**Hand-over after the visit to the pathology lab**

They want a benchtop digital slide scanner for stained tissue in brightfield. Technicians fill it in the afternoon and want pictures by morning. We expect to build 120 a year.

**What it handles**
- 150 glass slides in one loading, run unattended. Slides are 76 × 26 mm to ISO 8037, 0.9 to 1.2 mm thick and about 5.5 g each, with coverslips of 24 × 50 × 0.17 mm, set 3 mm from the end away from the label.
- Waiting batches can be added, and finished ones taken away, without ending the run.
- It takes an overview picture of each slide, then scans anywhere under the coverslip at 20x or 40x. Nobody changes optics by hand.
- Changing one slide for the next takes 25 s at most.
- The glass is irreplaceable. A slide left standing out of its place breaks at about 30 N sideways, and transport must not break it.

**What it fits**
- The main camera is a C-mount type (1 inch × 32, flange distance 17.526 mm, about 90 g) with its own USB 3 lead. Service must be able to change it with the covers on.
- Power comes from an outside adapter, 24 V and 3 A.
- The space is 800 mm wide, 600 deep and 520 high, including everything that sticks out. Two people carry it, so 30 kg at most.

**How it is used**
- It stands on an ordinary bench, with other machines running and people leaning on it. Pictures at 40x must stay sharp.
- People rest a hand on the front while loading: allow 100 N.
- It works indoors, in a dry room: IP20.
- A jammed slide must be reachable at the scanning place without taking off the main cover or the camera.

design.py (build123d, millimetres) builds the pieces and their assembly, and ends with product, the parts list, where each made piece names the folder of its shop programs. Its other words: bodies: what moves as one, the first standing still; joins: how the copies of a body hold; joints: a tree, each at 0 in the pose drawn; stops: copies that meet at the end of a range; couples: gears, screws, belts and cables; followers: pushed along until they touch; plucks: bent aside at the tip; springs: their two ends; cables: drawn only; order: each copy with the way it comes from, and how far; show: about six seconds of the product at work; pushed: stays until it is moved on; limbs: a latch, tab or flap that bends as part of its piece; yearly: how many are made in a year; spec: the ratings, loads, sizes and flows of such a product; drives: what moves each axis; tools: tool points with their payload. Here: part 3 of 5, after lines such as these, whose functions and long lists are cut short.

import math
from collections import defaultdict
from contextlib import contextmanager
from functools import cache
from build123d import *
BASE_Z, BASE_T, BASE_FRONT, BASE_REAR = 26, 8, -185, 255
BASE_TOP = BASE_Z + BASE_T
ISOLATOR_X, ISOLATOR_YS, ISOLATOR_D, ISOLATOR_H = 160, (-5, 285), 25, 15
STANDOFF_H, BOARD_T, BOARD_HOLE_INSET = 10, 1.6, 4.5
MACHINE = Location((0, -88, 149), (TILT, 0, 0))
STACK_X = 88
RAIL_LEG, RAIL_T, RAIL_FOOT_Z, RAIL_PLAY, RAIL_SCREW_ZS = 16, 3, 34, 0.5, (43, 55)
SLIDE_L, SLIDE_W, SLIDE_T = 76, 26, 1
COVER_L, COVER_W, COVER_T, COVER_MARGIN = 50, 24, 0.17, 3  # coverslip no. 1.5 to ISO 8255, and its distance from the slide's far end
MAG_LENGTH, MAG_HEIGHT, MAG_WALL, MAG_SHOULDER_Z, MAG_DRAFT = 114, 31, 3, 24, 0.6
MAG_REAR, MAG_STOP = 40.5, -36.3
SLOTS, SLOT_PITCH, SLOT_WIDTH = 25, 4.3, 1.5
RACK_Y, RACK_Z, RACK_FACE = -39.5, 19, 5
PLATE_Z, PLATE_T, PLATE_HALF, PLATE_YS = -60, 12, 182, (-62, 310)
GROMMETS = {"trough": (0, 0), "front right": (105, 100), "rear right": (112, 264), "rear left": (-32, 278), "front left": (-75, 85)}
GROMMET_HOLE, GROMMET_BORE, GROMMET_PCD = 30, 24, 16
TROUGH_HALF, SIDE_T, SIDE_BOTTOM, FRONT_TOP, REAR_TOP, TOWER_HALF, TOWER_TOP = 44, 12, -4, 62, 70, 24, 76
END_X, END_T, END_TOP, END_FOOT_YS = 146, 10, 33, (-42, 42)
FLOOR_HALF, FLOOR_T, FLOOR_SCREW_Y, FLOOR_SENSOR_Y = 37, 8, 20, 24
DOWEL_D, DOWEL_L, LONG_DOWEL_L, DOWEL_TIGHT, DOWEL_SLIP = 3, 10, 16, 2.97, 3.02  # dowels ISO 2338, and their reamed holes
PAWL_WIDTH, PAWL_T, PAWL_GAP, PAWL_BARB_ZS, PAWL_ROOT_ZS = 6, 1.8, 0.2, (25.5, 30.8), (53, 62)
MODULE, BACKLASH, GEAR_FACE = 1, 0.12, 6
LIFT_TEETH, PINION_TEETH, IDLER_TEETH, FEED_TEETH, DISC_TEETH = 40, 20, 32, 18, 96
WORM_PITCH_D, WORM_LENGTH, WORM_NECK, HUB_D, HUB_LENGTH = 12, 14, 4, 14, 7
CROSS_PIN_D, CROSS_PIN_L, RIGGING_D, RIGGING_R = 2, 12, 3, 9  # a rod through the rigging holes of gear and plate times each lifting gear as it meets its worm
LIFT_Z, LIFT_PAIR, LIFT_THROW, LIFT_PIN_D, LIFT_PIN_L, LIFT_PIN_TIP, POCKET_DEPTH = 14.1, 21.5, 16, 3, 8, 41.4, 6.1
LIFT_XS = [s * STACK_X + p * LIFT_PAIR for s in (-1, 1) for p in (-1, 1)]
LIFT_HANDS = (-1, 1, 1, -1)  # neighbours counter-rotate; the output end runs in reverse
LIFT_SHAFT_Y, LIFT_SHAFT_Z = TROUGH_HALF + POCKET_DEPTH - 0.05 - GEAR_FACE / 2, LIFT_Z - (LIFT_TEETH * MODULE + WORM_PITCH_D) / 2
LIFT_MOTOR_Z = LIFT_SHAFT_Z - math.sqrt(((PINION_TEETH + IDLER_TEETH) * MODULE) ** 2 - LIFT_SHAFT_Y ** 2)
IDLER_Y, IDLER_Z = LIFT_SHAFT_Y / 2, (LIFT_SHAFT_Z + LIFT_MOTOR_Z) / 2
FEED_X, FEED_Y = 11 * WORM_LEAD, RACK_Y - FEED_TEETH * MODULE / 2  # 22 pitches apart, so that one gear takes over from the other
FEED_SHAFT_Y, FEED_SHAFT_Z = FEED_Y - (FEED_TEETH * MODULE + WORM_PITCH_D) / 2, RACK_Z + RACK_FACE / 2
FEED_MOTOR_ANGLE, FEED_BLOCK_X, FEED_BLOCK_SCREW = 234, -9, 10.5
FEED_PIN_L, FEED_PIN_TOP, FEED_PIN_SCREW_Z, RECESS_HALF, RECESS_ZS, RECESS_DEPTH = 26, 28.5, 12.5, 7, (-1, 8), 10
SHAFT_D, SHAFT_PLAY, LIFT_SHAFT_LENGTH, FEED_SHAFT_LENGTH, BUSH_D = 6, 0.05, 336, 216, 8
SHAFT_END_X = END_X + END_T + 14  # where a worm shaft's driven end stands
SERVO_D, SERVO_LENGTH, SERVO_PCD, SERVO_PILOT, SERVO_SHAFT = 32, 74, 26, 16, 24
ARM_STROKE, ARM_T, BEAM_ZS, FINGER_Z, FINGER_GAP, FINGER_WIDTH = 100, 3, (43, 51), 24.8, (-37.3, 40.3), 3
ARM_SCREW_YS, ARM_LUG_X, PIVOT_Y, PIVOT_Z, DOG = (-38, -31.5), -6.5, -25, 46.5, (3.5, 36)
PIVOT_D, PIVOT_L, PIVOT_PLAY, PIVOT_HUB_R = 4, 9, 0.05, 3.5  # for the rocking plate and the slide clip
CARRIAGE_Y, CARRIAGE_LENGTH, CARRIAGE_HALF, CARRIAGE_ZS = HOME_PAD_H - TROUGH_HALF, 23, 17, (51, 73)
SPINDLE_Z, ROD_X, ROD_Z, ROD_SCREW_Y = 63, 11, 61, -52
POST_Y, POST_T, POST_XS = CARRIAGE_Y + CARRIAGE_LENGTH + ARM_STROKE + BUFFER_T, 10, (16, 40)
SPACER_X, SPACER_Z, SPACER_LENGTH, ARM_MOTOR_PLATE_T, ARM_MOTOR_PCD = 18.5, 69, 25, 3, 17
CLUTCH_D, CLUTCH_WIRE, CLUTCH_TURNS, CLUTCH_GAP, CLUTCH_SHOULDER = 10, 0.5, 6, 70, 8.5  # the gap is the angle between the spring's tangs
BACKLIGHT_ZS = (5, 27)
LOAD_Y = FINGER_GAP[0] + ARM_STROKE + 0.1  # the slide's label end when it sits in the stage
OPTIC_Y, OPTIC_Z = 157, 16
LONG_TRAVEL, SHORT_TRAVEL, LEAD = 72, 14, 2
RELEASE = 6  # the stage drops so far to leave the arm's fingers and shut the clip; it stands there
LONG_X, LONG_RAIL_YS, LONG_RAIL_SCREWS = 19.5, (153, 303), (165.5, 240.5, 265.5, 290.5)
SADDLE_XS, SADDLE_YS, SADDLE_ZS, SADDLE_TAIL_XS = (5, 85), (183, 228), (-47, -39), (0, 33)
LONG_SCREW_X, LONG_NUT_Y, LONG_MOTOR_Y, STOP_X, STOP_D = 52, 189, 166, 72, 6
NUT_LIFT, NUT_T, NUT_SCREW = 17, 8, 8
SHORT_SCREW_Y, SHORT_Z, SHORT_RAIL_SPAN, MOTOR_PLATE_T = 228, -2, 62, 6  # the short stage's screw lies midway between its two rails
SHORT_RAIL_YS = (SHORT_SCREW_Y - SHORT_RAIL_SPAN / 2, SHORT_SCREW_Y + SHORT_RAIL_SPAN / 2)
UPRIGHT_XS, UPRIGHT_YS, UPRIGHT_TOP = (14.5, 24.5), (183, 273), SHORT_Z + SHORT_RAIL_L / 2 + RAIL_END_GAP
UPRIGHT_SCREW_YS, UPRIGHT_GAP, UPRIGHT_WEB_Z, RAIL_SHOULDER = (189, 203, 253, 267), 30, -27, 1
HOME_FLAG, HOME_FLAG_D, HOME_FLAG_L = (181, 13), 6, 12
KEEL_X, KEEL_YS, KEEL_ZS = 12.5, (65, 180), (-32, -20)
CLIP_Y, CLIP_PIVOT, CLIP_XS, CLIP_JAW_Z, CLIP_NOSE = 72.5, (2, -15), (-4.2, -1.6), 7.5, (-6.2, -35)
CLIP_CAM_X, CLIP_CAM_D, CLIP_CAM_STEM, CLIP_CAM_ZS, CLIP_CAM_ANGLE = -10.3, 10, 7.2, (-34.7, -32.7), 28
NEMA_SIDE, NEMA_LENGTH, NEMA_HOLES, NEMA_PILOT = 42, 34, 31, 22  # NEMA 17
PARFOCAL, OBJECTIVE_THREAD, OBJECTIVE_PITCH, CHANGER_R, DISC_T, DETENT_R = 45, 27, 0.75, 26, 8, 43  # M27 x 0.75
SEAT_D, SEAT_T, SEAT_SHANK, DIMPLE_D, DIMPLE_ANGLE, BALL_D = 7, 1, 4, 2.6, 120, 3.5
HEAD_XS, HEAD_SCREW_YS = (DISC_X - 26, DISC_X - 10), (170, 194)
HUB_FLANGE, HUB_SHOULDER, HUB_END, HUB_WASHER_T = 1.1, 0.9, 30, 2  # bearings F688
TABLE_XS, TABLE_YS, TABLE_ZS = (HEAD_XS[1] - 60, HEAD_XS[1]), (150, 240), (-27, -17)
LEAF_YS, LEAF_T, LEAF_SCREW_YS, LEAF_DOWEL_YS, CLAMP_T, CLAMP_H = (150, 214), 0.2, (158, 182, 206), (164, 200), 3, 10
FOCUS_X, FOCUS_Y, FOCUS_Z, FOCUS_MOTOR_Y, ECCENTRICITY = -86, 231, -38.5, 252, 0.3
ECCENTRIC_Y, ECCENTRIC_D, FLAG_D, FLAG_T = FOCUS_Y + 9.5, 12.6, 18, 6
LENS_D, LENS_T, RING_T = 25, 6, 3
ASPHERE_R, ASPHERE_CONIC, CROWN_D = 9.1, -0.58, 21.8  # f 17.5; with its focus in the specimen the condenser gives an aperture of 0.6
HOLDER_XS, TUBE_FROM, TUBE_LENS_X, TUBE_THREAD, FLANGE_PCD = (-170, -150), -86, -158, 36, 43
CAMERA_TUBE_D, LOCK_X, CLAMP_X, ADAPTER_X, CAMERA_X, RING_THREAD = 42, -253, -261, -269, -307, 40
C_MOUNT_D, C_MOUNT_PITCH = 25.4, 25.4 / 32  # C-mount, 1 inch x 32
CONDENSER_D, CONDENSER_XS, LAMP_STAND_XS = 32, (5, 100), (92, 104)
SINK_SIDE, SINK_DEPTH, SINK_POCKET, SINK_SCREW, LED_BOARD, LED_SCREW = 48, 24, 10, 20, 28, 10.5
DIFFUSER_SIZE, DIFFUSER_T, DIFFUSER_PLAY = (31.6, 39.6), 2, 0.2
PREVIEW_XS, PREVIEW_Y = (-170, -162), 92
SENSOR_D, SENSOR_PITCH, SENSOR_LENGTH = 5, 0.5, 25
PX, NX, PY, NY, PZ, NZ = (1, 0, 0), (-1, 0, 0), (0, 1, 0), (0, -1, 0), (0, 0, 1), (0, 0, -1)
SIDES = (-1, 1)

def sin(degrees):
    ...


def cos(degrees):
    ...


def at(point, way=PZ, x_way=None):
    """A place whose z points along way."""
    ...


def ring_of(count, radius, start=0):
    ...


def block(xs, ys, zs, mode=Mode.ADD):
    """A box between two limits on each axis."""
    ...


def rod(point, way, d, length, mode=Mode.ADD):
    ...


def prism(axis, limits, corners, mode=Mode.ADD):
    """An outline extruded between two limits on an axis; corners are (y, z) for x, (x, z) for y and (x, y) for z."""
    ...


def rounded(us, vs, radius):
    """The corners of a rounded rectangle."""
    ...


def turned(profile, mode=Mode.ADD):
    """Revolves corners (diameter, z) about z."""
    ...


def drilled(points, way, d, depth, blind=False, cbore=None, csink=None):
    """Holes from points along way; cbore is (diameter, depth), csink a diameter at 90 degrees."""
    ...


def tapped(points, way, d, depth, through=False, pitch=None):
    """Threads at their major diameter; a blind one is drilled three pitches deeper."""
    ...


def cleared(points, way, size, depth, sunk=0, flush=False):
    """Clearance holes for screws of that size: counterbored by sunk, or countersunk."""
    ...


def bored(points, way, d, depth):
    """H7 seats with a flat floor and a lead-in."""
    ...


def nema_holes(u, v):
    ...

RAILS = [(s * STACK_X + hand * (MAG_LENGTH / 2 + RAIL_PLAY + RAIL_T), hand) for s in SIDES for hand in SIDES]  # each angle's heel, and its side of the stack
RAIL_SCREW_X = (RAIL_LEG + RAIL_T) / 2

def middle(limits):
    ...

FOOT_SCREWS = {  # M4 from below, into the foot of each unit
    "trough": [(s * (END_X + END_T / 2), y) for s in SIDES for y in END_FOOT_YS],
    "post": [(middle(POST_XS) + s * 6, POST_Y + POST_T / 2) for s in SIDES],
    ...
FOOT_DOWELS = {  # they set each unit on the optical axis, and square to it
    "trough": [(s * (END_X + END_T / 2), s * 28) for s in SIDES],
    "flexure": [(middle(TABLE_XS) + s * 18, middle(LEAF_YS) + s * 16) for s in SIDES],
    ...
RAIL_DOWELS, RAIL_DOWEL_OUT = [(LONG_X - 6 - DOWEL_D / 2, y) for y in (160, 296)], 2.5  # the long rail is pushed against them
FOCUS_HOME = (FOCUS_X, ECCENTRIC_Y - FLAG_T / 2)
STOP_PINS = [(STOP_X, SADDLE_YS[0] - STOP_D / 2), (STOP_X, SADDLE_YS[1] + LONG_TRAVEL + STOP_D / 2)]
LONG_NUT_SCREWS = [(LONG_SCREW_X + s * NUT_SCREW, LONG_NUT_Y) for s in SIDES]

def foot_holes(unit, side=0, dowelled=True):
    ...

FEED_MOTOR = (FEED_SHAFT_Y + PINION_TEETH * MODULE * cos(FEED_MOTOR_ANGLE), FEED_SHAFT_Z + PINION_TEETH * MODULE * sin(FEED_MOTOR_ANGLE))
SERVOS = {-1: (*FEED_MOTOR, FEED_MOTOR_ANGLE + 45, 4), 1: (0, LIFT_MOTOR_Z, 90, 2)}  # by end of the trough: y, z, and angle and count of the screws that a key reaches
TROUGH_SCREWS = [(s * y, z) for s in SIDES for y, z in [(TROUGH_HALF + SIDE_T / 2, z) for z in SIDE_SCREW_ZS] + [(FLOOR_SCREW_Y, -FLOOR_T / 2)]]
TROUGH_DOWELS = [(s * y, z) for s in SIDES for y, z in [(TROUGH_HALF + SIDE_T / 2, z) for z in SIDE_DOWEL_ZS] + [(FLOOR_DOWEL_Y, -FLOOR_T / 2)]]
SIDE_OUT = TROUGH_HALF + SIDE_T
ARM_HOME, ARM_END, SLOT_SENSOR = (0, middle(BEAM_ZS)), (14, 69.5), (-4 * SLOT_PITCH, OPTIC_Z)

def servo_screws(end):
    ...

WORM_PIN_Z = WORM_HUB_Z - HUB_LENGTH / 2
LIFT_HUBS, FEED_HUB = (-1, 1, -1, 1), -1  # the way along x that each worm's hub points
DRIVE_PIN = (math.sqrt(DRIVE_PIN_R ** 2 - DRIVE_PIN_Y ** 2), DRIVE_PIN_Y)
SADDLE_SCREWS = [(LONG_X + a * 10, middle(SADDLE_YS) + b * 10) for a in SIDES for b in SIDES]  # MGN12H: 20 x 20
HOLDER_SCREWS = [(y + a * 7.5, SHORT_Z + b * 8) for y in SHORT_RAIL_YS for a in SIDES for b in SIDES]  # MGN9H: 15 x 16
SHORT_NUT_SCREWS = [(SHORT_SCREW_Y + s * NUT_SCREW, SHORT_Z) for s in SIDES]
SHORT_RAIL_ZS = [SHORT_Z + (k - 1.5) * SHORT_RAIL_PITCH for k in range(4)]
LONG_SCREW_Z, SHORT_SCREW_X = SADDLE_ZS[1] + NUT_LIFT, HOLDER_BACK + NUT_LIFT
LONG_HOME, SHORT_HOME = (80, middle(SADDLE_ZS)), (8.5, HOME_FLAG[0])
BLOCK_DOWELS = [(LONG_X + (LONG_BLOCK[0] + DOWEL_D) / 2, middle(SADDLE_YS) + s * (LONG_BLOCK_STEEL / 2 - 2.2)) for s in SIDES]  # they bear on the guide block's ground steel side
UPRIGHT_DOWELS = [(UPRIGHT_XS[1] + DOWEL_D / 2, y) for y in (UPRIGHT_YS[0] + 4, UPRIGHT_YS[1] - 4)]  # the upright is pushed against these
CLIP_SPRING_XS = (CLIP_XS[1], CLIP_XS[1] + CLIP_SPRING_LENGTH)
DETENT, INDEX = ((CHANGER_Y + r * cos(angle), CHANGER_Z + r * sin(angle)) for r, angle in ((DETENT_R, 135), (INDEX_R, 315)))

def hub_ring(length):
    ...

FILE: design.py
def make_preload_ring():
    """Between the inner rings; it is lapped until the bearings have no play."""
    return hub_ring(HEAD_XS[1] - HEAD_XS[0] - 2 * (5 - HUB_FLANGE))


def make_hub_washer():
    return hub_ring(HUB_WASHER_T)


# ================================================================ optics
def lens_cell(z, way, reach):
    """The bore round a lens whose seat is at z: seat, run-out, and M27 x 0.75 for its ring, as far as reach."""
    core = OBJECTIVE_THREAD - OBJECTIVE_PITCH
    return [(d, z + way * u) for d, u in ((LENS_D + 0.05, 0), (LENS_D + 0.05, 4), (core, 4), (core, 5.6), (OBJECTIVE_THREAD, 5.6), (OBJECTIVE_THREAD, reach))]


def make_tube_holder():
    t = HOLDER_XS[1] - HOLDER_XS[0]
    with BuildPart() as holder:
        prism("x", HOLDER_XS, [(OPTIC_Y - 28, PLATE_Z), (OPTIC_Y + 28, PLATE_Z), (OPTIC_Y + 28, OPTIC_Z + 28, 26), (OPTIC_Y - 28, OPTIC_Z + 28, 26)])
        bored([(HOLDER_XS[1], OPTIC_Y, OPTIC_Z)], NX, TUBE_THREAD + 0.04, t)
        tapped([(HOLDER_XS[1], OPTIC_Y + u, OPTIC_Z + v) for u, v in ring_of(4, FLANGE_PCD / 2, 45)], NX, 3, 8)
        foot_holes("tube")
    return holder.part


def make_lens_tube():
    """z = 0 at the flange's face; z points toward the camera."""
    start, end = HOLDER_XS[1] - TUBE_FROM, HOLDER_XS[1] - HOLDER_XS[0] + 10
    seat = HOLDER_XS[1] - TUBE_LENS_X
    with BuildPart() as tube:
        turned([(22, start), (31, start), (32, start + 0.5), (32, -5), (52, -5), (52, 0), (TUBE_THREAD, 0), (TUBE_THREAD, end - 0.7), (TUBE_THREAD - 1.4, end),
                *lens_cell(seat, 1, end - seat)[::-1], (22, seat)])
        cleared([(x, y, -5) for x, y in ring_of(4, FLANGE_PCD / 2, 45)], PZ, 3, 5)
    return tube.part


def make_lens_ring():
    with BuildPart() as ring:
        turned([(22, 0), (OBJECTIVE_THREAD - 1, 0), (OBJECTIVE_THREAD, 0.5), (OBJECTIVE_THREAD, RING_T), (22, RING_T)])
        drilled([(0, s * 12.1, RING_T) for s in SIDES], NZ, 1, 1.5)  # for a pin spanner
    return ring.part


def make_camera_tube():
    lock, end = HOLDER_XS[0] - LOCK_X, HOLDER_XS[0] - ADAPTER_X - 1
    with BuildPart() as tube:
        turned([(TUBE_THREAD, 0), (CAMERA_TUBE_D - 0.8, 0), (CAMERA_TUBE_D, 0.4), (CAMERA_TUBE_D, lock), (RING_THREAD, lock), (RING_THREAD, end - 0.7), (RING_THREAD - 1.4, end),
                (25, end), (25, 14), (TUBE_THREAD - 1, 14), (TUBE_THREAD - 1, 11), (TUBE_THREAD, 11)])
    return tube.part


def make_lock_ring():
    t = LOCK_X - CLAMP_X
    with BuildPart() as ring:
        turned([(RING_THREAD + 0.6, 0), (47, 0), (48, 0.5), (48, t - 0.5), (47, t), (RING_THREAD, t), (RING_THREAD, 2), (RING_THREAD + 0.6, 2)])
        tapped([(-24, 0, t / 2 + 0.5)], PX, 3, 5, through=True)
    return ring.part


CLAMP_RING_D, CLAMP_RING_T, CLAMP_SCREW_Z = 57, 16, 12


def make_clamp_ring():
    seat = CLAMP_X - ADAPTER_X
    with BuildPart() as ring:
        turned([(RING_THREAD, 0), (CLAMP_RING_D - 3, 0), (CLAMP_RING_D, 1.5), (CLAMP_RING_D, CLAMP_RING_T - 1.5), (CLAMP_RING_D - 3, CLAMP_RING_T), (CAMERA_TUBE_D + 1, CLAMP_RING_T),
                (CAMERA_TUBE_D, CLAMP_RING_T - 0.5), (CAMERA_TUBE_D, seat), (RING_THREAD, seat)])
        for x, y in ring_of(3, CLAMP_RING_D / 2):
            tapped([(x, y, CLAMP_SCREW_Z)], (-x, -y, 0), 4, 9, through=True)
    return ring.part


def make_camera_adapter():
    d, end = CAMERA_TUBE_D - 0.05, ADAPTER_X - CAMERA_X
    with BuildPart() as adapter:
        turned([(20, 0), (d - 1, 0), (d, 0.5), (d, 19), (d - 5, 22), (33, 22), (33, 29), (29, 31), (29, end), (C_MOUNT_D, end), (C_MOUNT_D, end + 3.5), (C_MOUNT_D - 1, end + 4), (20, end + 4)])
    return adapter.part


def make_condenser_tube():
    length, reach = CONDENSER_XS[1] - CONDENSER_XS[0], LENS_T + RING_T + 0.5
    with BuildPart() as tube:
        turned([(22, reach), *lens_cell(reach, -1, reach), (CONDENSER_D - 1.05, 0), (CONDENSER_D - 0.05, 0.5), (CONDENSER_D - 0.05, length - 0.5), (CONDENSER_D - 1.05, length),
                *lens_cell(length - reach, 1, reach)[::-1], (22, length - reach)])
    return tube.part


def make_lamp_stand():
    half, t = SINK_SIDE / 2, LAMP_STAND_XS[1] - LAMP_STAND_XS[0]
    with BuildPart() as stand:
        prism("x", LAMP_STAND_XS, [(OPTIC_Y - half, PLATE_Z), (OPTIC_Y + half, PLATE_Z), (OPTIC_Y + half, OPTIC_Z + half, 3), (OPTIC_Y - half, OPTIC_Z + half, 3)])
        bored([(LAMP_STAND_XS[1], OPTIC_Y, OPTIC_Z)], NX, CONDENSER_D, t)
        tapped([(LAMP_STAND_XS[1], OPTIC_Y + s * SINK_SCREW, OPTIC_Z) for s in SIDES], NX, 3, t, through=True)
        tapped([(middle(LAMP_STAND_XS), OPTIC_Y, OPTIC_Z + half)], NZ, 4, half - CONDENSER_D / 2 + 1, through=True)
        foot_holes("lamp")
    return stand.part


def make_heat_sink():
    """The LED board lies in the pocket at z = 0, and the diffuser in its mouth; the lead leaves by the slot at -y."""
    half, room = SINK_SIDE / 2, LED_BOARD / 2 + 2
    with BuildPart() as sink:
        prism("z", (0, SINK_DEPTH), rounded((-half, half), (-half, half), 3))
        prism("z", (0, SINK_POCKET), rounded((-room, room), (-room, room), 3.5), Mode.SUBTRACT)
        prism("z", (0, DIFFUSER_T + DIFFUSER_PLAY), rounded(*[(-side / 2 - DIFFUSER_PLAY, side / 2 + DIFFUSER_PLAY) for side in DIFFUSER_SIZE], 3.5), Mode.SUBTRACT)
        block((-4, 4), (-half, 0), (0, SINK_POCKET), Mode.SUBTRACT)
        for k in range(-2, 3):
            block((-half, half), (k * 9 - 3.3, k * 9 + 3.3), (SINK_POCKET + 6, SINK_DEPTH), Mode.SUBTRACT)
        cleared([(s * SINK_SCREW, 0, SINK_POCKET + 6) for s in SIDES], NZ, 3, SINK_POCKET + 6)
        tapped([(s * LED_SCREW, 0, SINK_POCKET) for s in SIDES], PZ, 2, 6, through=True)
    return sink.part


def make_diffuser():
    """Dense opal sheet at the collector's focus. It is the one source that the specimen sees, so red, green and blue fill the same cone."""
    with BuildPart() as diffuser:
        prism("z", (0, DIFFUSER_T), rounded(*[(-side / 2, side / 2) for side in DIFFUSER_SIZE], 3.5))
    return diffuser.part


def make_led_board():
    with BuildPart() as board:
        prism("z", (0, BOARD_T), rounded((-LED_BOARD / 2, LED_BOARD / 2), (-LED_BOARD / 2, LED_BOARD / 2), 2))
        drilled([(s * LED_SCREW, 0, 0) for s in SIDES], PZ, 2.2, BOARD_T)
    return board.part


PREVIEW_SCREWS = [(a * 10, b * 10) for a in SIDES for b in SIDES]


def make_preview_bracket():
    with BuildPart() as bracket:
        prism("x", PREVIEW_XS, [(PREVIEW_Y - 17, PLATE_Z), (PREVIEW_Y + 17, PLATE_Z), (PREVIEW_Y + 17, OPTIC_Z + 17, 4), (PREVIEW_Y - 17, OPTIC_Z + 17, 4)])
        cleared([(PREVIEW_XS[0], PREVIEW_Y + u, OPTIC_Z + v) for u, v in PREVIEW_SCREWS], PX, 3, PREVIEW_XS[1] - PREVIEW_XS[0])
        foot_holes("preview")
    return bracket.part


# ================================================================ bought parts
CAP_HEAD = {2: 3.8, 3: 5.5, 4: 7, 5: 8.5, 6: 10}
HEX_KEY = {2: 1.5, 3: 2.5, 4: 3, 5: 4, 6: 5}


def hexagon(across, z0, z1, mode=Mode.ADD):
    prism("z", (z0, z1), ring_of(6, across / 2 / cos(30)), mode)


def round_part(profile):
    with BuildPart() as part:
        turned(profile)
    return part.part


def tube_part(bore, outside, length):
    return round_part([(bore, 0), (outside, 0), (outside, length), (bore, length)])


def make_screw(standard, d, length):
    tip = [(0, -length), (0.77 * d, -length), (d, 0.12 * d - length)]
    head, top = {"ISO4762": ([(d, 0), (CAP_HEAD[d], 0), (CAP_HEAD[d], 0.9 * d), (0.9 * CAP_HEAD[d], d)], d),
                 "ISO7380": ([(d, 0), (1.9 * d, 0), (1.9 * d, 0.08 * d), (1.7 * d, 0.24 * d), (1.3 * d, 0.43 * d), (0.8 * d, 0.55 * d)], 0.55 * d),
                 "ISO10642": ([(d, -0.62 * d), (2.24 * d, 0)], 0), "ISO4026": ([(d, 0)], 0)}[standard]
    with BuildPart() as screw:
        turned([*tip, *head, (0, top)])
        hexagon(HEX_KEY[d] if standard == "ISO4762" else 0.55 * d, top - 0.42 * d, top, Mode.SUBTRACT)
    return screw.part


def make_tapping_screw():
    return round_part([(0, -13), (0.6, -13), (2.9, -10.7), (2.9, 0), (5.5, 0), (5.5, 1.3), (3.6, 2.4), (0, 2.4)])


def make_dowel(d, length):
    return round_part([(0, 0), (0.8 * d, 0), (d, 0.1 * d), (d, length - 0.1 * d), (0.8 * d, length), (0, length)])


def make_lid_stud():
    with BuildPart() as stud:
        with BuildSketch(Plane.XZ):
            with BuildLine():
                Polyline((1.85, 0), (1, 0), (1, -6), (0, -6), (0, 1.3))
                TangentArc((0, 1.3), (1.85, 0), tangent=(1, 0))
            make_face()
        revolve(axis=Axis.Z)
    return stud.part


def make_nut(d, across, height):
    with BuildPart() as nut:
        hexagon(across, 0, height)
        rod((0, 0, 0), PZ, d, height, Mode.SUBTRACT)
    return nut.part


def make_insert():
    return round_part([(4, -8), (5, -8), (5, 0), (4, 0)])


def make_clinch_nut():
    return round_part([(5, -0.9), (6.4, -0.9), (6.4, 0), (8.7, 0), (8.7, 2), (5, 2)])


def make_standoff():
    with BuildPart() as standoff:
        hexagon(5.5, 0, STANDOFF_H)
        rod((0, 0, 0), NZ, 3, 6)
        rod((0, 0, STANDOFF_H), NZ, 3, 7, Mode.SUBTRACT)
    return standoff.part


def make_foot():
    return round_part([(0, 0), (36, 0), (36, 3), (22, 9), (13, 10), (13, BASE_Z), (8, BASE_Z), (8, BASE_TOP), (0, BASE_TOP)])


def make_isolator():
    return round_part([(6, 0), (ISOLATOR_D, 0), (ISOLATOR_D, ISOLATOR_H), (6, ISOLATOR_H), (6, ISOLATOR_H + 10), (0, ISOLATOR_H + 10), (0, 7), (6, 7)])


def make_grommet():
    """It opens round leads that have their plugs on, and grips each in a membrane, which is drawn as a hole"""
    tight = GROMMET_HOLE + 0.3
    with BuildPart() as bush:
        turned([(0, 1.5), (GROMMET_HOLE + 4, 1.5), (GROMMET_HOLE + 4, 0), (tight, 0), (tight, -PLATE_T), (GROMMET_BORE, -PLATE_T), (GROMMET_BORE, -0.5), (0, -0.5)])
        drilled([(x, y, 1.5) for x, y in ring_of(6, GROMMET_PCD / 2)], NZ, 5.2, 2)
    return bush.part


def make_bush():
    return round_part([(SHAFT_D, 1), (12, 1), (12, 0), (BUSH_D + 0.03, 0), (BUSH_D + 0.03, -10), (SHAFT_D, -10)])


def make_flanged_ring():
    return round_part([(11, 0), (18, 0), (18, HUB_FLANGE), (16, HUB_FLANGE), (16, 5), (11, 5)])


def make_collar():
    with BuildPart() as collar:
        turned([(SHAFT_D, 0), (12, 0), (12, 8), (SHAFT_D, 8)])
        rod((-6, 0, 4), PX, 3, 5, Mode.SUBTRACT)
    return collar.part


def motor_case(pilot, bore, holes, size, depth):
    rod((0, 0, 0), PZ, pilot, 2)
    rod((0, 0, 2), NZ, bore + 0.06, 22, Mode.SUBTRACT)
    drilled([(x, y, 0) for x, y in holes], NZ, size, depth)


def motor_shaft(d, length):
    return round_part([(0, -20), (d, -20), (d, length - 0.4), (d - 0.8, length), (0, length)])


def make_servomotor():
    with BuildPart() as motor:
        turned([(0, 0), (SERVO_D, 0), (SERVO_D, -26), (SERVO_D - 2, -26), (SERVO_D - 2, -62), (SERVO_D - 4, -62), (SERVO_D - 4, -SERVO_LENGTH), (0, -SERVO_LENGTH)])
        motor_case(SERVO_PILOT, SHAFT_D, ring_of(4, SERVO_PCD / 2), 3, 7)
    return motor.part


def make_arm_motor():
    with BuildPart() as motor:
        turned([(0, 0), (26, 0), (26, -27), (22, -29), (22, -37), (0, -37)])
        motor_case(10, 3, ring_of(2, ARM_MOTOR_PCD / 2), 2, 4)
    return motor.part


def make_stepper(bore):
    with BuildPart() as motor:
        prism("z", (-NEMA_LENGTH, 0), rounded(*[(-NEMA_SIDE / 2, NEMA_SIDE / 2)] * 2, 6))
        motor_case(NEMA_PILOT, bore, nema_holes(0, 0), 3, 4.5)
    return motor.part


def make_lead_nut():
    with BuildPart() as nut:
        turned([(8.06, 3.5), (22, 3.5), (22, 0), (10.2, 0), (10.2, -NUT_T - 3), (8.06, -NUT_T - 3)])
        drilled([(s * NUT_SCREW, 0, 0) for s in SIDES], PZ, 3, 3.5)
    return nut.part


def guide_section(width, height, play=0):
    half = [(width / 2 + play, -play), (width / 2 + play, height - 3.5 + play), (width / 2 - 0.8 + play, height - 2.5), (width / 2 + play, height - 1.5 - play), (width / 2 + play, height + play)]
    return half + [(-x, z) for x, z in half[::-1]]


def make_guide_rail(width, height, length, pitch, sunk):
    with BuildPart() as piece:
        prism("y", (-length / 2, length / 2), guide_section(width, height))
        count = int((length - 8) // pitch) + 1
        drilled([(0, (k - (count - 1) / 2) * pitch, height) for k in range(count)], NZ, 3.5, height, cbore=(6, sunk))
    return piece.part


def guide_holes(across, along):
    return [(a * across / 2, b * along / 2) for a in SIDES for b in SIDES]


def make_guide_block(width, height, size, steel, lift, pattern):
    """Beyond its steel body stand the plastic return caps and seals, which nothing may touch."""
    with BuildPart() as piece:
        block((-size[0] / 2, size[0] / 2), (-steel / 2, steel / 2), (lift, size[2]))
        block((0.3 - size[0] / 2, size[0] / 2 - 0.3), (-size[1] / 2, size[1] / 2), (lift, size[2] - 0.3))
        prism("y", (-size[1] / 2, size[1] / 2), guide_section(width, height, 0.03), Mode.SUBTRACT)
        drilled([(x, y, size[2]) for x, y in guide_holes(*pattern)], NZ, 3, 3.8)
    return piece.part


def make_sensor():
    return round_part([(0, 0), (SENSOR_D - 0.8, 0), (SENSOR_D, -0.4), (SENSOR_D, -SENSOR_LENGTH), (0, -SENSOR_LENGTH)])


def make_plunger():
    return round_part([(3.56, 0), (5, 0), (6, -0.5), (6, -15), (0, -15), (0, -4), (3.56, -4)])


def make_plunger_ball():
    with BuildPart() as ball:
        Sphere(BALL_D / 2)
    return ball.part


def make_objective(working_distance):
    """Its sprung nose gives way on a slide that is too thick, but is drawn in one with the barrel"""
    tip = PARFOCAL - COVER_T - working_distance
    return round_part([(0, -5), (OBJECTIVE_THREAD, -5), (OBJECTIVE_THREAD, 0), (30, 0), (30, 12), (28, 12), (28, 34), (8, tip), (0, tip)])


def make_lens(radius, conic=0):
    sag = lambda r: r ** 2 / radius / (1 + math.sqrt(1 - (1 + conic) * (r / radius) ** 2))
    rim = CROWN_D / 2
    crown = [(r, sag(r) - sag(rim)) for r in (rim * k / 8 for k in range(9))]
    with BuildPart() as lens:
        with BuildSketch(Plane.XZ):
            with BuildLine():
                Polyline(crown[-1], (LENS_D / 2, 0), (LENS_D / 2, LENS_T), (0, LENS_T), crown[0])
                Spline(*crown)
            make_face()
        revolve(axis=Axis.Z)
    return lens.part


def make_camera():
    """z = 0 at the C-mount's flange."""
    with BuildPart() as camera:
        prism("z", (3, 61), rounded((-22, 22), (-14.5, 14.5), 1.5))
        rod((0, 0, 0), PZ, 29, 3)
        rod((0, 0, 0), PZ, C_MOUNT_D, 5, Mode.SUBTRACT)
        rod((0, 0, 0), PZ, 16, 17.5, Mode.SUBTRACT)
        block((-16, -3), (2, 7), (55, 61), Mode.SUBTRACT)  # USB 3 socket
        rod((10, 3, 61), NZ, 9, 5, Mode.SUBTRACT)  # trigger socket
        for s in SIDES:
            drilled([(s * 22, -2, z) for z in (10, 53)], (-s, 0, 0), 4.5, 1)  # case screws
    return camera.part


def make_preview_camera():
    with BuildPart() as camera:
        prism("z", (0, 22), rounded((-15, 15), (-15, 15), 2))
        turned([(0, 22), (14, 22), (14, 38), (10, 38), (8, 36), (0, 36)])
        drilled([(u, v, 0) for u, v in PREVIEW_SCREWS], PZ, 3, 5)
    return camera.part


def make_backlight():
    with BuildPart() as light:
        block((-6, 0), (-30, 52), (-1, 33))
        drilled([(0, 0, z) for z in BACKLIGHT_ZS], NX, 3, 5)
    return light.part


def make_slide():
    with BuildPart() as slide:
        block((-SLIDE_T / 2, SLIDE_T / 2), (0, SLIDE_L), (0, SLIDE_W))
        block((-SLIDE_T / 2 - COVER_T, 0), (SLIDE_L - COVER_MARGIN - COVER_L, SLIDE_L - COVER_MARGIN), [(SLIDE_W + s * COVER_W) / 2 for s in SIDES])
    return slide.part


def make_inlet():
    return round_part([(0, -13), (6.5, -13), (6.5, -8), (8, -8), (8, 0), (10, 0), (10, 2), (5.6, 2), (5.6, -7), (2.1, -7), (2.1, 0), (0, 0)])


def make_switch():
    with BuildPart() as switch:
        block((-3.9, 3.9), (-2.4, 2.4), (-17.1, -11))
        block((-9.5, 9.5), (-6.35, 6.35), (-11, 0))
        block((-10.5, 10.5), (-7.5, 7.5), (0, 2))
        prism("y", (-5, 5), [(-8.3, 2), (8.3, 2), (8.3, 5), (0, 3.1), (-8.3, 3.1)])
    return switch.part


def make_fuse_holder():
    return round_part([(0, -30), (10, -30), (10, -11), (12, -11), (12, 0), (15, 0), (15, 3), (11, 3), (11, 7), (0, 7)])


def make_usb_socket(height):
    """Type B: 7.8 high for USB 2, 10.8 for USB 3."""
    with BuildPart() as socket:
        turned([(0, -24), (15, -24), (15, -12), (18, -12), (18, 0), (22, 0), (22, 2), (0, 2)])
        block((-4.2, 4.2), (-height / 2, height / 2), (-7, 2), Mode.SUBTRACT)
    return socket.part


# ================================================================ where each copy goes, in the order of assembly
PLACES, BODIES, JOINS, STEPS, SCREWS = defaultdict(list), defaultdict(list, frame=[]), [], [[]], {}
BENCH = Location()
SCREW_NAMES = {"ISO4762": "Cap screw", "ISO7380": "Button screw", "ISO10642": "Countersunk screw", "ISO4026": "Set screw"}


def point(p, frame=MACHINE):
    return [round(v, 4) for v in (frame * Pos(*p)).position]


def heading(way, frame=MACHINE):
    return [round(v, 6) for v in (frame * Pos(*way)).position - frame.position]


def add_copy(piece, place, body, frame):
    PLACES[piece].append(frame * place)
    BODIES[body].append(f"{piece}-{len(PLACES[piece])}")
    return BODIES[body][-1]


def step(names, way, travel, frame):
    STEPS[-1].append({"put": names, **({"from": heading(way, frame), "travel": travel} if way else {})})


def fit(piece, places=BENCH, way=None, travel=30, body="frame", frame=MACHINE, join=None):
    """One step: copies of a piece, which come from way. join is (the copy that holds them, how). Gives the name, or names."""
    names = [add_copy(piece, place, body, frame) for place in (places if isinstance(places, list) else [places])]
    step(names, way, travel, frame)
    JOINS.extend([name, *join] for name in names if join)
    return names if isinstance(places, list) else names[0]


def unit(parts, way=None, travel=30):
    """One step: the parts (piece, place, body) of a bought unit."""
    names = [add_copy(*part, MACHINE) for part in parts]
    step(names, way, travel, MACHINE)
    return names


def screws(d, length, points, way, standard="ISO4762", body="frame", frame=MACHINE):
    """Their heads bear at points, and face way."""
    piece = f"{SCREW_NAMES[standard]} M{d}x{length}"
    SCREWS[piece] = (standard, d, length)
    return fit(piece, [at(p, way) for p in points], way, length + 2, body, frame)


def set_screw(place, z, radius, body):
    """Locks a hub on its shaft of that radius. All set screws, and the screws of what moves, go in with thread locker."""
    screws(3, 4, [(-radius - 4, 0, z)], NX, "ISO4026", body, MACHINE * place)


def from_below(name):
    screws(4, 20, [(x, y, PLATE_Z - PLATE_T) for x, y in FOOT_SCREWS[name]], NZ)


def dowels(points, way, holder, body="frame", out=DOWEL_L / 2):
    """Pressed into the face at points, which looks along way."""
    fit("Dowel", [at(Vector(p) + Vector(way) * (out - DOWEL_L), way) for p in points], way, DOWEL_L, body, join=(holder, "press"))


def trough_dowels(end, plate):
    fit("Trough dowel", [at((end * END_OUT, y, z), (-end, 0, 0)) for y, z in TROUGH_DOWELS], (end, 0, 0), LONG_DOWEL_L + 2, join=(plate, "press"))


def sensor(tip, looks, wall, body="frame", piece="Sensor"):
    """Screwed in to its gap, and locked by a nut on the face at wall."""
    back = tuple(-v for v in looks)
    seat = Vector(*[wall if v else u for u, v in zip(tip, looks)])
    fit(piece, at(tip, looks), back, SENSOR_LENGTH + 2, body)
    fit("Sensor nut", at(seat, back), back, SENSOR_LENGTH + 1 - round((seat - Vector(tip)).length), body)


def bearing(size, place, way, housing, fixed, turning):
    inner, outer = unit([(f"Bearing {size} inner ring", place, turning), (f"Bearing {size} outer ring", place, fixed)], way, 8)
    JOINS.append([outer, housing, "press"])
    return inner


@contextmanager
def aside(name, way, travel, frame=MACHINE):
    """What is fitted inside is built as a group, and then put in from way."""
    STEPS.append([])
    yield
    steps = STEPS.pop()
    STEPS[-1].append({"group": name, "steps": steps})
    step(["@" + name], way, travel, frame)


def spin(place, degrees):
    return place * Rot(0, 0, degrees)


def meshing(place, driver, centre, driver_teeth, teeth, driver_turn):
    """The angle at which a gear at centre meshes with one at driver; both turn about +x."""
    line = math.degrees(math.atan2(centre[1] - driver[1], centre[0] - driver[0]))
    turn = line + 180 + 180 / teeth + (line - driver_turn) * driver_teeth / teeth
    return spin(at((place, *centre), PX, PY), turn), turn


LIFT_SIDES = {-1: "front", 1: "rear"}
SHAFT_R = (SHAFT_D - SHAFT_PLAY) / 2
END_OUT = END_X + END_T
HANDED = {-1: "Left-hand", 1: "Right-hand"}
WORMS, WHEELS, LIFT_PINS, PAWLS, SPUR = {}, {}, {}, {}, {}
INDUCTIVE = "Inductive sensor"


def servo(end, body, plate):
    y, z, start, _ = SERVOS[end]
    place = at((end * END_X, y, z), (end, 0, 0), (0, cos(start), sin(start)))
    names = unit([("Servomotor", place, "frame"), ("Servomotor shaft", place, body)], (-end, 0, 0), 30)
    screws(3, 16, [(end * END_OUT, y, z) for y, z in servo_screws(end)], (end, 0, 0), "ISO10642")
    fit("Bush", [at((end * END_OUT, y, z), (end, 0, 0)) for y, z in [(s * LIFT_SHAFT_Y, LIFT_SHAFT_Z) for s in SIDES] + [(FEED_SHAFT_Y, FEED_SHAFT_Z)] * (end < 0)],
        (end, 0, 0), 12, join=(plate, "press"))
    return names


def worm_on(shaft, piece, x, centre, hub, toward, body):
    """Its gap faces the wheel, and its hub points toward hub along x."""
    place = at((x, *centre), (-hub, 0, 0), toward)
    name = fit(piece, place, (math.copysign(1, x), 0, 0), 140, body)
    pin = fit("Cross pin", at((-CROSS_PIN_L / 2, 0, WORM_PIN_Z), PX), NX, HUB_D, body, MACHINE * place, (name, "press"))
    JOINS.append([pin, shaft, "press"])
    return name


def pinion_on(place, way, radius, body, piece="Pinion"):
    SPUR[body] = fit(piece, place, way, 16, body)
    set_screw(place, GEAR_FACE + HUB_LENGTH / 2, radius, body)


def collar_on(place, way, body):
    fit("Shaft collar", place, way, 50, body)
    set_screw(place, 4, SHAFT_R, body)


def pawl_place(side):
    return at((STACK_X, side * TROUGH_HALF, 0), PZ, (side, 0, 0))


def lifting_gears(side, plate):
    inward = (0, -side, 0)
    for k, (x, hand) in enumerate(zip(LIFT_XS, LIFT_HANDS)):
        body, place = f"{LIFT_SIDES[side]} lifting gear {k + 1}", at((x, side * LIFT_SHAFT_Y, LIFT_Z), inward, PZ)
        WHEELS[side, k] = fit(f"{HANDED[hand]} lifting gear", place, inward, 12, body)
        fit("Gear axle", at((x, side * (TROUGH_HALF + POCKET_DEPTH), LIFT_Z), inward), inward, 14, join=(plate, "press"))
        LIFT_PINS[side, k] = fit("Lifting pin", [at((x, side * (LIFT_PIN_TIP + LIFT_PIN_L), LIFT_Z + s * LIFT_THROW), inward) for s in SIDES], inward, 8, body, join=(WHEELS[side, k], "press"))
    PAWLS[side] = fit("Stack pawl", pawl_place(side), inward, 10)
    screws(3, 10, [(STACK_X, side * SIDE_OUT, middle(PAWL_ROOT_ZS))], (0, side, 0))


# ---------------------------------------------------------------- feeder
fit("Optical plate")
fit("Grommet", [Pos(x, y, PLATE_Z) for x, y in GROMMETS.values()], PZ, 15, join=("Optical plate-1", "press"))
dowels([(x, y, PLATE_Z) for unit_dowels in FOOT_DOWELS.values() for x, y in unit_dowels], PZ, "Optical plate-1")
PHASE_TIP = (LIFT_XS[3], TROUGH_HALF + POCKET_DEPTH + 0.1, LIFT_Z + LIFT_THROW)  # it sees a lifting pin's end through 0.8 of air, and not the gear
ARM_HOME_TIP = (ARM_HOME[0], CARRIAGE_Y - 0.6, ARM_HOME[1])
with aside("trough", PZ, 40):
    LIFT_MOTOR = servo(1, "lift motor", fit("Right end plate"))
    for side, word in LIFT_SIDES.items():
        with aside(f"{word} lift shaft", NX, 30):
            shaft = fit("Lift shaft", at((SHAFT_END_X, side * LIFT_SHAFT_Y, LIFT_SHAFT_Z), NX, PZ), body=f"{word} lift shaft")
            for k in (1, 0, 2, 3):
                WORMS[side, k] = worm_on(shaft, f"{HANDED[LIFT_HANDS[k]]} worm", LIFT_XS[k], (side * LIFT_SHAFT_Y, LIFT_SHAFT_Z), LIFT_HUBS[k], PZ, f"{word} lift shaft")
    fit("Trough floor", BENCH, PZ, 30)
    screws(4, 12, [(END_OUT - 4.5, y, z) for y, z in TROUGH_SCREWS if z < 0], PX)
    for s in SIDES:
        sensor((s * STACK_X, FLOOR_SENSOR_Y, -0.5), PZ, -FLOOR_T)
    fit("Magazine", BENCH, PZ, 20, "magazine in the trough")
    fit("Glass slide", [Pos(k * SLOT_PITCH, MAG_STOP, MAG_WALL) for k in range(-(SLOTS // 2), SLOTS // 2 + 1) if k], PZ, 35, "magazine in the trough", join=("Magazine-1", "rests"))
    with aside("rear side", PZ, 50):
        lifting_gears(1, fit("Rear plate"))
        sensor(PHASE_TIP, NY, SIDE_OUT, piece=INDUCTIVE)
    with aside("front side", PZ, 50):
        lifting_gears(-1, fit("Front plate"))
        for s, body in zip(SIDES, ("left feed gear", "right feed gear")):
            fit("Feed gear", at((s * FEED_X, FEED_Y, RACK_Z), PZ, PY), NY, 20, body)
            fit("Feed gear pin", Pos(s * FEED_X, FEED_Y, FEED_PIN_TOP - FEED_PIN_L), NZ, FEED_PIN_TOP - SIDE_BOTTOM + 1)
            screws(3, 5, [(s * FEED_X, FEED_Y - 7, FEED_PIN_SCREW_Z)], NY, "ISO4026")
        fit("Dog", at((DOG[0], -TROUGH_HALF - 5.7, DOG[1]), PY), PY, 8, join=("Front plate-1", "press"))
        SPINDLE_RINGS = [bearing(686, at((0, -TROUGH_HALF - 5.5, SPINDLE_Z), PY), PY, "Front plate-1", "frame", "spindle")]
        sensor(ARM_HOME_TIP, PY, -SIDE_OUT, piece=INDUCTIVE)
    trough_dowels(1, "Right end plate-1")
    screws(4, 12, [(END_OUT - 4.5, y, z) for y, z in TROUGH_SCREWS if z > 0], PX)
    FEED_AXIS = (FEED_SHAFT_Y, FEED_SHAFT_Z)
    with aside("feed shaft", NY, 30):
        fit("Feed bearing block", Pos(FEED_BLOCK_X, *FEED_AXIS))
        fit("Bush", at((FEED_BLOCK_X + 5, *FEED_AXIS), PX), PX, 12, join=("Feed bearing block-1", "press"))
        fit("Feed shaft", at((-SHAFT_END_X, *FEED_AXIS), PX, PY), NX, 70, "feed shaft")
        collar_on(at((FEED_BLOCK_X + 6.05, *FEED_AXIS), PX, PY), PX, "feed shaft")
        FEED_WORMS = [worm_on("Feed shaft-1", "Right-hand worm", s * FEED_X, FEED_AXIS, FEED_HUB, PY, "feed shaft") for s in SIDES]
    screws(3, 25, [(FEED_BLOCK_X, -SIDE_OUT - 16, FEED_SHAFT_Z + s * FEED_BLOCK_SCREW) for s in SIDES], NY)
    with aside("left end", NX, 110):
        FEED_SERVO = servo(-1, "feed motor", fit("Left end plate"))
    trough_dowels(-1, "Left end plate-1")
    screws(4, 12, [(4.5 - END_OUT, y, z) for y, z in TROUGH_SCREWS], NX)
    pinion_on(spin(at((END_OUT + 1.05, 0, LIFT_MOTOR_Z), PX, PY), 90), PX, SHAFT_R, "lift motor")
    for side, word in LIFT_SIDES.items():
        collar_on(at((-END_OUT - 1.05, side * LIFT_SHAFT_Y, LIFT_SHAFT_Z), NX, PZ), NX, f"{word} lift shaft")
        idler, shaft = (side * IDLER_Y, IDLER_Z), (side * LIFT_SHAFT_Y, LIFT_SHAFT_Z)
        place, turn = meshing(END_OUT + 0.05 + GEAR_FACE / 2, (0, LIFT_MOTOR_Z), idler, PINION_TEETH, IDLER_TEETH, 90)
        SPUR[f"{word} idler"] = fit("Idler", place, PX, 16, f"{word} idler")
        fit("Gear axle", at((END_OUT, *idler), PX), PX, 14, join=("Right end plate-1", "press"))
        place, turn = meshing(END_OUT + 1.05, idler, shaft, IDLER_TEETH, PINION_TEETH, turn)
        pinion_on(spin(place, -round((turn - 270) / 18) * 18), PX, SHAFT_R, f"{word} lift shaft")
    for body, centre, turn in (("feed shaft", FEED_AXIS, FEED_MOTOR_ANGLE + 36), ("feed motor", FEED_MOTOR, FEED_MOTOR_ANGLE + 135)):
        pinion_on(at((-END_OUT - 1.05, *centre), NX, (0, cos(turn), sin(turn))), NX, SHAFT_R, body)
    for x, hand in RAILS:
        fit("Left rail" if hand < 0 else "Right rail", Pos(x, -TROUGH_HALF, 0), PZ, 40)
        screws(3, 12, [(x - hand * RAIL_SCREW_X, RAIL_T - TROUGH_HALF, z) for z in RAIL_SCREW_ZS], PY, "ISO10642")
from_below("trough")

# ---------------------------------------------------------------- slide arm
ROCKER_LIFT = 15.4  # degrees, on the dog
fit("Guide rod", [at((s * ROD_X, -SIDE_OUT + 1, ROD_Z), PY) for s in SIDES], PY, 15)
screws(3, 10, [(s * ROD_X, ROD_SCREW_Y, ROD_Z + 13) for s in SIDES], PZ, "ISO4026")

with aside("arm", PY, 140):
    fit("Arm carriage", body="arm")
    with aside("fingers", PX, 25):
        fit("Slide arm", body="arm")
        fit("Rocking plate", Location((0, PIVOT_Y, PIVOT_Z), (ROCKER_LIFT, 0, 0)), NZ, 25, "rocking plate")
        fit("Pivot pin", at((ARM_T / 2, PIVOT_Y, PIVOT_Z), PX), PX, 14, "arm", join=("Slide arm-1", "press"))
    screws(3, 8, [(ARM_LUG_X, y, PIVOT_Z) for y in ARM_SCREW_YS], NX, body="arm")
    fit("Spindle", at((0, -TROUGH_HALF - 0.5, SPINDLE_Z), PY), PY, 50, "spindle")
with aside("tail post", PY, 20):
    fit("Tail post")
    SPINDLE_RINGS.append(bearing(686, at((0, POST_Y + 0.5, SPINDLE_Z), PY), NY, "Tail post-1", "frame", "spindle"))
    END_BUFFERS = fit("Buffer", [at((s * ROD_X, POST_Y, ROD_Z), NY) for s in SIDES], NY, 5, join=("Tail post-1", "glue"))
    fit("Backlight", Pos(POST_XS[0], POST_Y + POST_T / 2, 0), NX, 20)
    screws(3, 25, [(POST_XS[1] - 3, POST_Y + POST_T / 2, z) for z in BACKLIGHT_ZS], PX)
    sensor((ARM_END[0], POST_Y + 0.5, ARM_END[1]), NY, POST_Y + POST_T)
from_below("post")
JOINS.extend([ring, "Spindle-1", "press"] for ring in SPINDLE_RINGS)
DISC_PLACE, ARM_MOTOR_Y = at((0, -SIDE_OUT - 8.5, SPINDLE_Z), PY, NZ), -SIDE_OUT - SPACER_LENGTH - ARM_MOTOR_PLATE_T
fit("Clutch disc", DISC_PLACE, NY, 12, "spindle")
set_screw(DISC_PLACE, 3.5, 3, "spindle")
fit("Drive pin", DISC_PLACE * Pos(*DRIVE_PIN, -5.5), NY, 10, "spindle", join=("Clutch disc-1", "glue"))
fit("Spacer", [at((s * SPACER_X, -SIDE_OUT, SPACER_Z), NY) for s in SIDES], NY, 10)
with aside("arm motor", NY, 30):
    fit("Arm motor plate", Pos(0, ARM_MOTOR_Y + ARM_MOTOR_PLATE_T, SPINDLE_Z))
    ARM_MOTOR = unit([(piece, at((0, ARM_MOTOR_Y, SPINDLE_Z), PY, PX), body) for piece, body in (("Arm motor", "frame"), ("Arm motor shaft", "spindle"))], NY, 20)
    screws(2, 6, [(s * ARM_MOTOR_PCD / 2, ARM_MOTOR_Y + ARM_MOTOR_PLATE_T, SPINDLE_Z) for s in SIDES], PY)
    fit("Clutch sleeve", DISC_PLACE * Pos(0, 0, -13.5), PY, 14, "spindle")
    set_screw(DISC_PLACE, -10.5, 1.49, "spindle")
    fit("Clutch spring", DISC_PLACE * Pos(0, 0, CLUTCH_SHOULDER - 13.4), PY, 10, "spindle", join=("Clutch sleeve-1", "clamp"))
screws(3, 35, [(s * SPACER_X, ARM_MOTOR_Y, SPACER_Z) for s in SIDES], NY)

# ---------------------------------------------------------------- stage
LONG, SHORT, DROP = "long stage", "short stage", Pos(0, 0, -RELEASE)
LOWERED = MACHINE * DROP
dowels([(x, y, PLATE_Z) for x, y in RAIL_DOWELS], PZ, "Optical plate-1", out=RAIL_DOWEL_OUT)
unit([("Long rail", Pos(LONG_X, middle(LONG_RAIL_YS), PLATE_Z), "frame"), ("Long guide block", Pos(LONG_X, middle(SADDLE_YS), PLATE_Z), LONG)], PZ, 20)
screws(3, 10, [(LONG_X, y, PLATE_Z + 3.5) for y in LONG_RAIL_SCREWS], PZ)
with aside("saddle", PZ, 30):
    fit("Saddle", body=LONG)
    dowels([(x, y, SADDLE_ZS[0]) for x, y in BLOCK_DOWELS], NZ, "Saddle-1", LONG)
    dowels([(x, y, SADDLE_ZS[1]) for x, y in UPRIGHT_DOWELS], PZ, "Saddle-1", LONG)
    fit("Upright", BENCH, PZ, 10, LONG)
    screws(3, 10, [(middle(UPRIGHT_XS), y, SADDLE_ZS[0] + 3.2) for y in UPRIGHT_SCREW_YS], NZ, body=LONG)
screws(3, 8, [(x, y, SADDLE_ZS[1] - 3.2) for x, y in SADDLE_SCREWS], PZ, body=LONG)
fit("Stop pin", [Pos(x, y, PLATE_Z - 10) for x, y in STOP_PINS], PZ, 15, join=("Optical plate-1", "press"))
for y in SHORT_RAIL_YS:
    place = at((UPRIGHT_XS[0], y, SHORT_Z), NX, PY)
    _, guide = unit([("Short rail", place, LONG), ("Short guide block", DROP * place, SHORT)], NX, 20)
    for zs, s in ((SHORT_RAIL_ZS[:2], 1), (SHORT_RAIL_ZS[2:], -1)):  # the block is run to the other end of its rail
        screws(3, 8, [(UPRIGHT_XS[0] - 3, y, z) for z in zs], NX, body=LONG)
        STEPS[-1][-1]["aside"] = {guide: heading((0, 0, RELEASE + s * SHORT_TRAVEL))}
LONG_TIP = (LONG_HOME[0], SADDLE_YS[0] - 0.3, LONG_HOME[1])
SHORT_TIP = (*SHORT_HOME, HOME_FLAG[1] + HOME_FLAG_D / 2 + SHORT_TRAVEL + 0.3)  # it sees the steel flag about 0.9 before the stop


def lead_drive(word, motor, face, nut, fixed, moving):
    """Motor, screw and nut behind a plate whose far face is face from the motor's; then the nut's bracket."""
    names = unit([(f"{word} stage motor", motor, fixed), (f"{word} lead screw", motor, f"{word.lower()} lead screw"), (f"{word} lead nut", nut * Pos(0, 0, NUT_T / 2), moving)],
                 heading(NZ, motor), 120)
    screws(3, face + 4, [(u, v, face) for u, v in nema_holes(0, 0)], PZ, body=fixed, frame=MACHINE * motor)
    fit("Nut bracket", nut, heading(PZ, motor), 100, moving)
    screws(3, 12, [(s * NUT_SCREW, 0, -NUT_T / 2) for s in SIDES], NZ, body=moving, frame=MACHINE * nut)
    return names


with aside("long drive", PZ, 60):
    fit("Long motor bracket")
    LONG_DRIVE = lead_drive("Long", at((LONG_SCREW_X, LONG_MOTOR_Y, LONG_SCREW_Z), PY, PX), 8, at((LONG_SCREW_X, LONG_NUT_Y, LONG_SCREW_Z), NY, PX), "frame", LONG)
    sensor(LONG_TIP, PY, LONG_MOTOR_Y, piece=INDUCTIVE)
from_below("long motor")
screws(3, 12, [(x, y, SADDLE_ZS[0] + 3.2) for x, y in LONG_NUT_SCREWS], NZ, body=LONG)
with aside("short drive", PZ, 80):
    fit("Short motor plate", body=LONG)
    SHORT_DRIVE = lead_drive("Short", at((SHORT_SCREW_X, SHORT_SCREW_Y, UPRIGHT_TOP + MOTOR_PLATE_T), NZ, PX), MOTOR_PLATE_T,
                             DROP * at((SHORT_SCREW_X, SHORT_SCREW_Y, SHORT_Z), PZ, NY), LONG, SHORT)
    sensor(SHORT_TIP, NZ, UPRIGHT_TOP + MOTOR_PLATE_T, LONG, INDUCTIVE)
screws(3, 12, [(middle(UPRIGHT_XS), y, UPRIGHT_TOP + MOTOR_PLATE_T) for y in UPRIGHT_SCREW_YS], PZ, body=LONG)
with aside("holder", None, 0):
    fit("Slide holder", DROP, body=SHORT)
    fit("Home flag", at((-SLIDE_T / 2, *HOME_FLAG), PX), NX, HOME_FLAG_L + 2, SHORT, LOWERED, ("Slide holder-1", "press"))
    fit("Clip spring", at((CLIP_SPRING_XS[0], CLIP_Y, middle(KEEL_ZS)), PX), NX, 15, SHORT, LOWERED)
    fit("Slide clip", DROP, NX, 15, "clip")
    fit("Pivot pin", at((CLIP_PIVOT[0], CLIP_Y + PIVOT_L / 2, CLIP_PIVOT[1]), NY), NY, 24, SHORT, LOWERED, ("Slide holder-1", "press"))
STEPS[-1][-1]["path"] = [heading((-40, 0, 0)), heading((0, 0, 120))]
screws(3, 8, [(-SLIDE_T / 2, y, z) for y, z in HOLDER_SCREWS], NX, "ISO10642", SHORT, LOWERED)
screws(3, 12, [(-SLIDE_T / 2, y, z) for y, z in SHORT_NUT_SCREWS], NX, "ISO10642", SHORT, LOWERED)
fit("Clip cam", Pos(CLIP_CAM_X, CLIP_Y, 0), join=("Optical plate-1", "press"))
STEPS[-1][-1]["path"] = [heading((0, 0, 16)), heading((-30, 0, 0)), heading((0, 0, 150))]
SCANNED = fit("Glass slide", Pos(0, LOAD_Y, MAG_WALL), body="slide", frame=LOWERED)
STEPS[-1][-1]["path"] = [heading((0, 0, 8)), heading((-20, 0, 0))]
sensor((SLOT_SENSOR[0], TROUGH_HALF + 0.3, SLOT_SENSOR[1]), NY, SIDE_OUT)

# ---------------------------------------------------------------- focus and objective changer
FOCUS, CHANGER = "focus table", "changer"


def stepper(place, face, length, fixed, turning):
    names = unit([("Stepper motor", place, fixed), ("Stepper shaft", place, turning)], heading(NZ, place), 35)
    screws(3, length, [(u, v, face) for u, v in nema_holes(0, 0)], PZ, body=fixed, frame=MACHINE * place)
    return names


def leaf_dowels(z, holder, body):
    for x, s in zip(TABLE_XS, SIDES):
        dowels([(x, y, z) for y in LEAF_DOWEL_YS], (s, 0, 0), holder, body)


FOCUS_TIP, INDEX_TIP = (*FOCUS_HOME, FOCUS_Z - ECCENTRICITY - FLAG_D / 2 - 0.4), (HEAD_XS[1], *INDEX)
fit(INDUCTIVE, Pos(*FOCUS_TIP), NZ, SENSOR_LENGTH + 2)
fit("Sensor nut", Pos(*FOCUS_HOME, PLATE_Z), PZ, 14)
with aside("focus drive", PZ, 40):
    fit("Focus motor bracket")
    FOCUS_MOTOR = stepper(at((FOCUS_X, FOCUS_MOTOR_Y, FOCUS_Z), NY, PX), 8, 12, "frame", "eccentric")
    CAM = at((FOCUS_X, ECCENTRIC_Y, FOCUS_Z + ECCENTRICITY), NY, PZ)
    fit("Eccentric", CAM, NY, 25, "eccentric")
    set_screw(CAM, 3.5, 2.49 + ECCENTRICITY, "eccentric")
    fit("Cam bearing", CAM * Pos(0, 0, 7), NY, 15, "eccentric", join=("Eccentric-1", "press"))
from_below("focus motor")
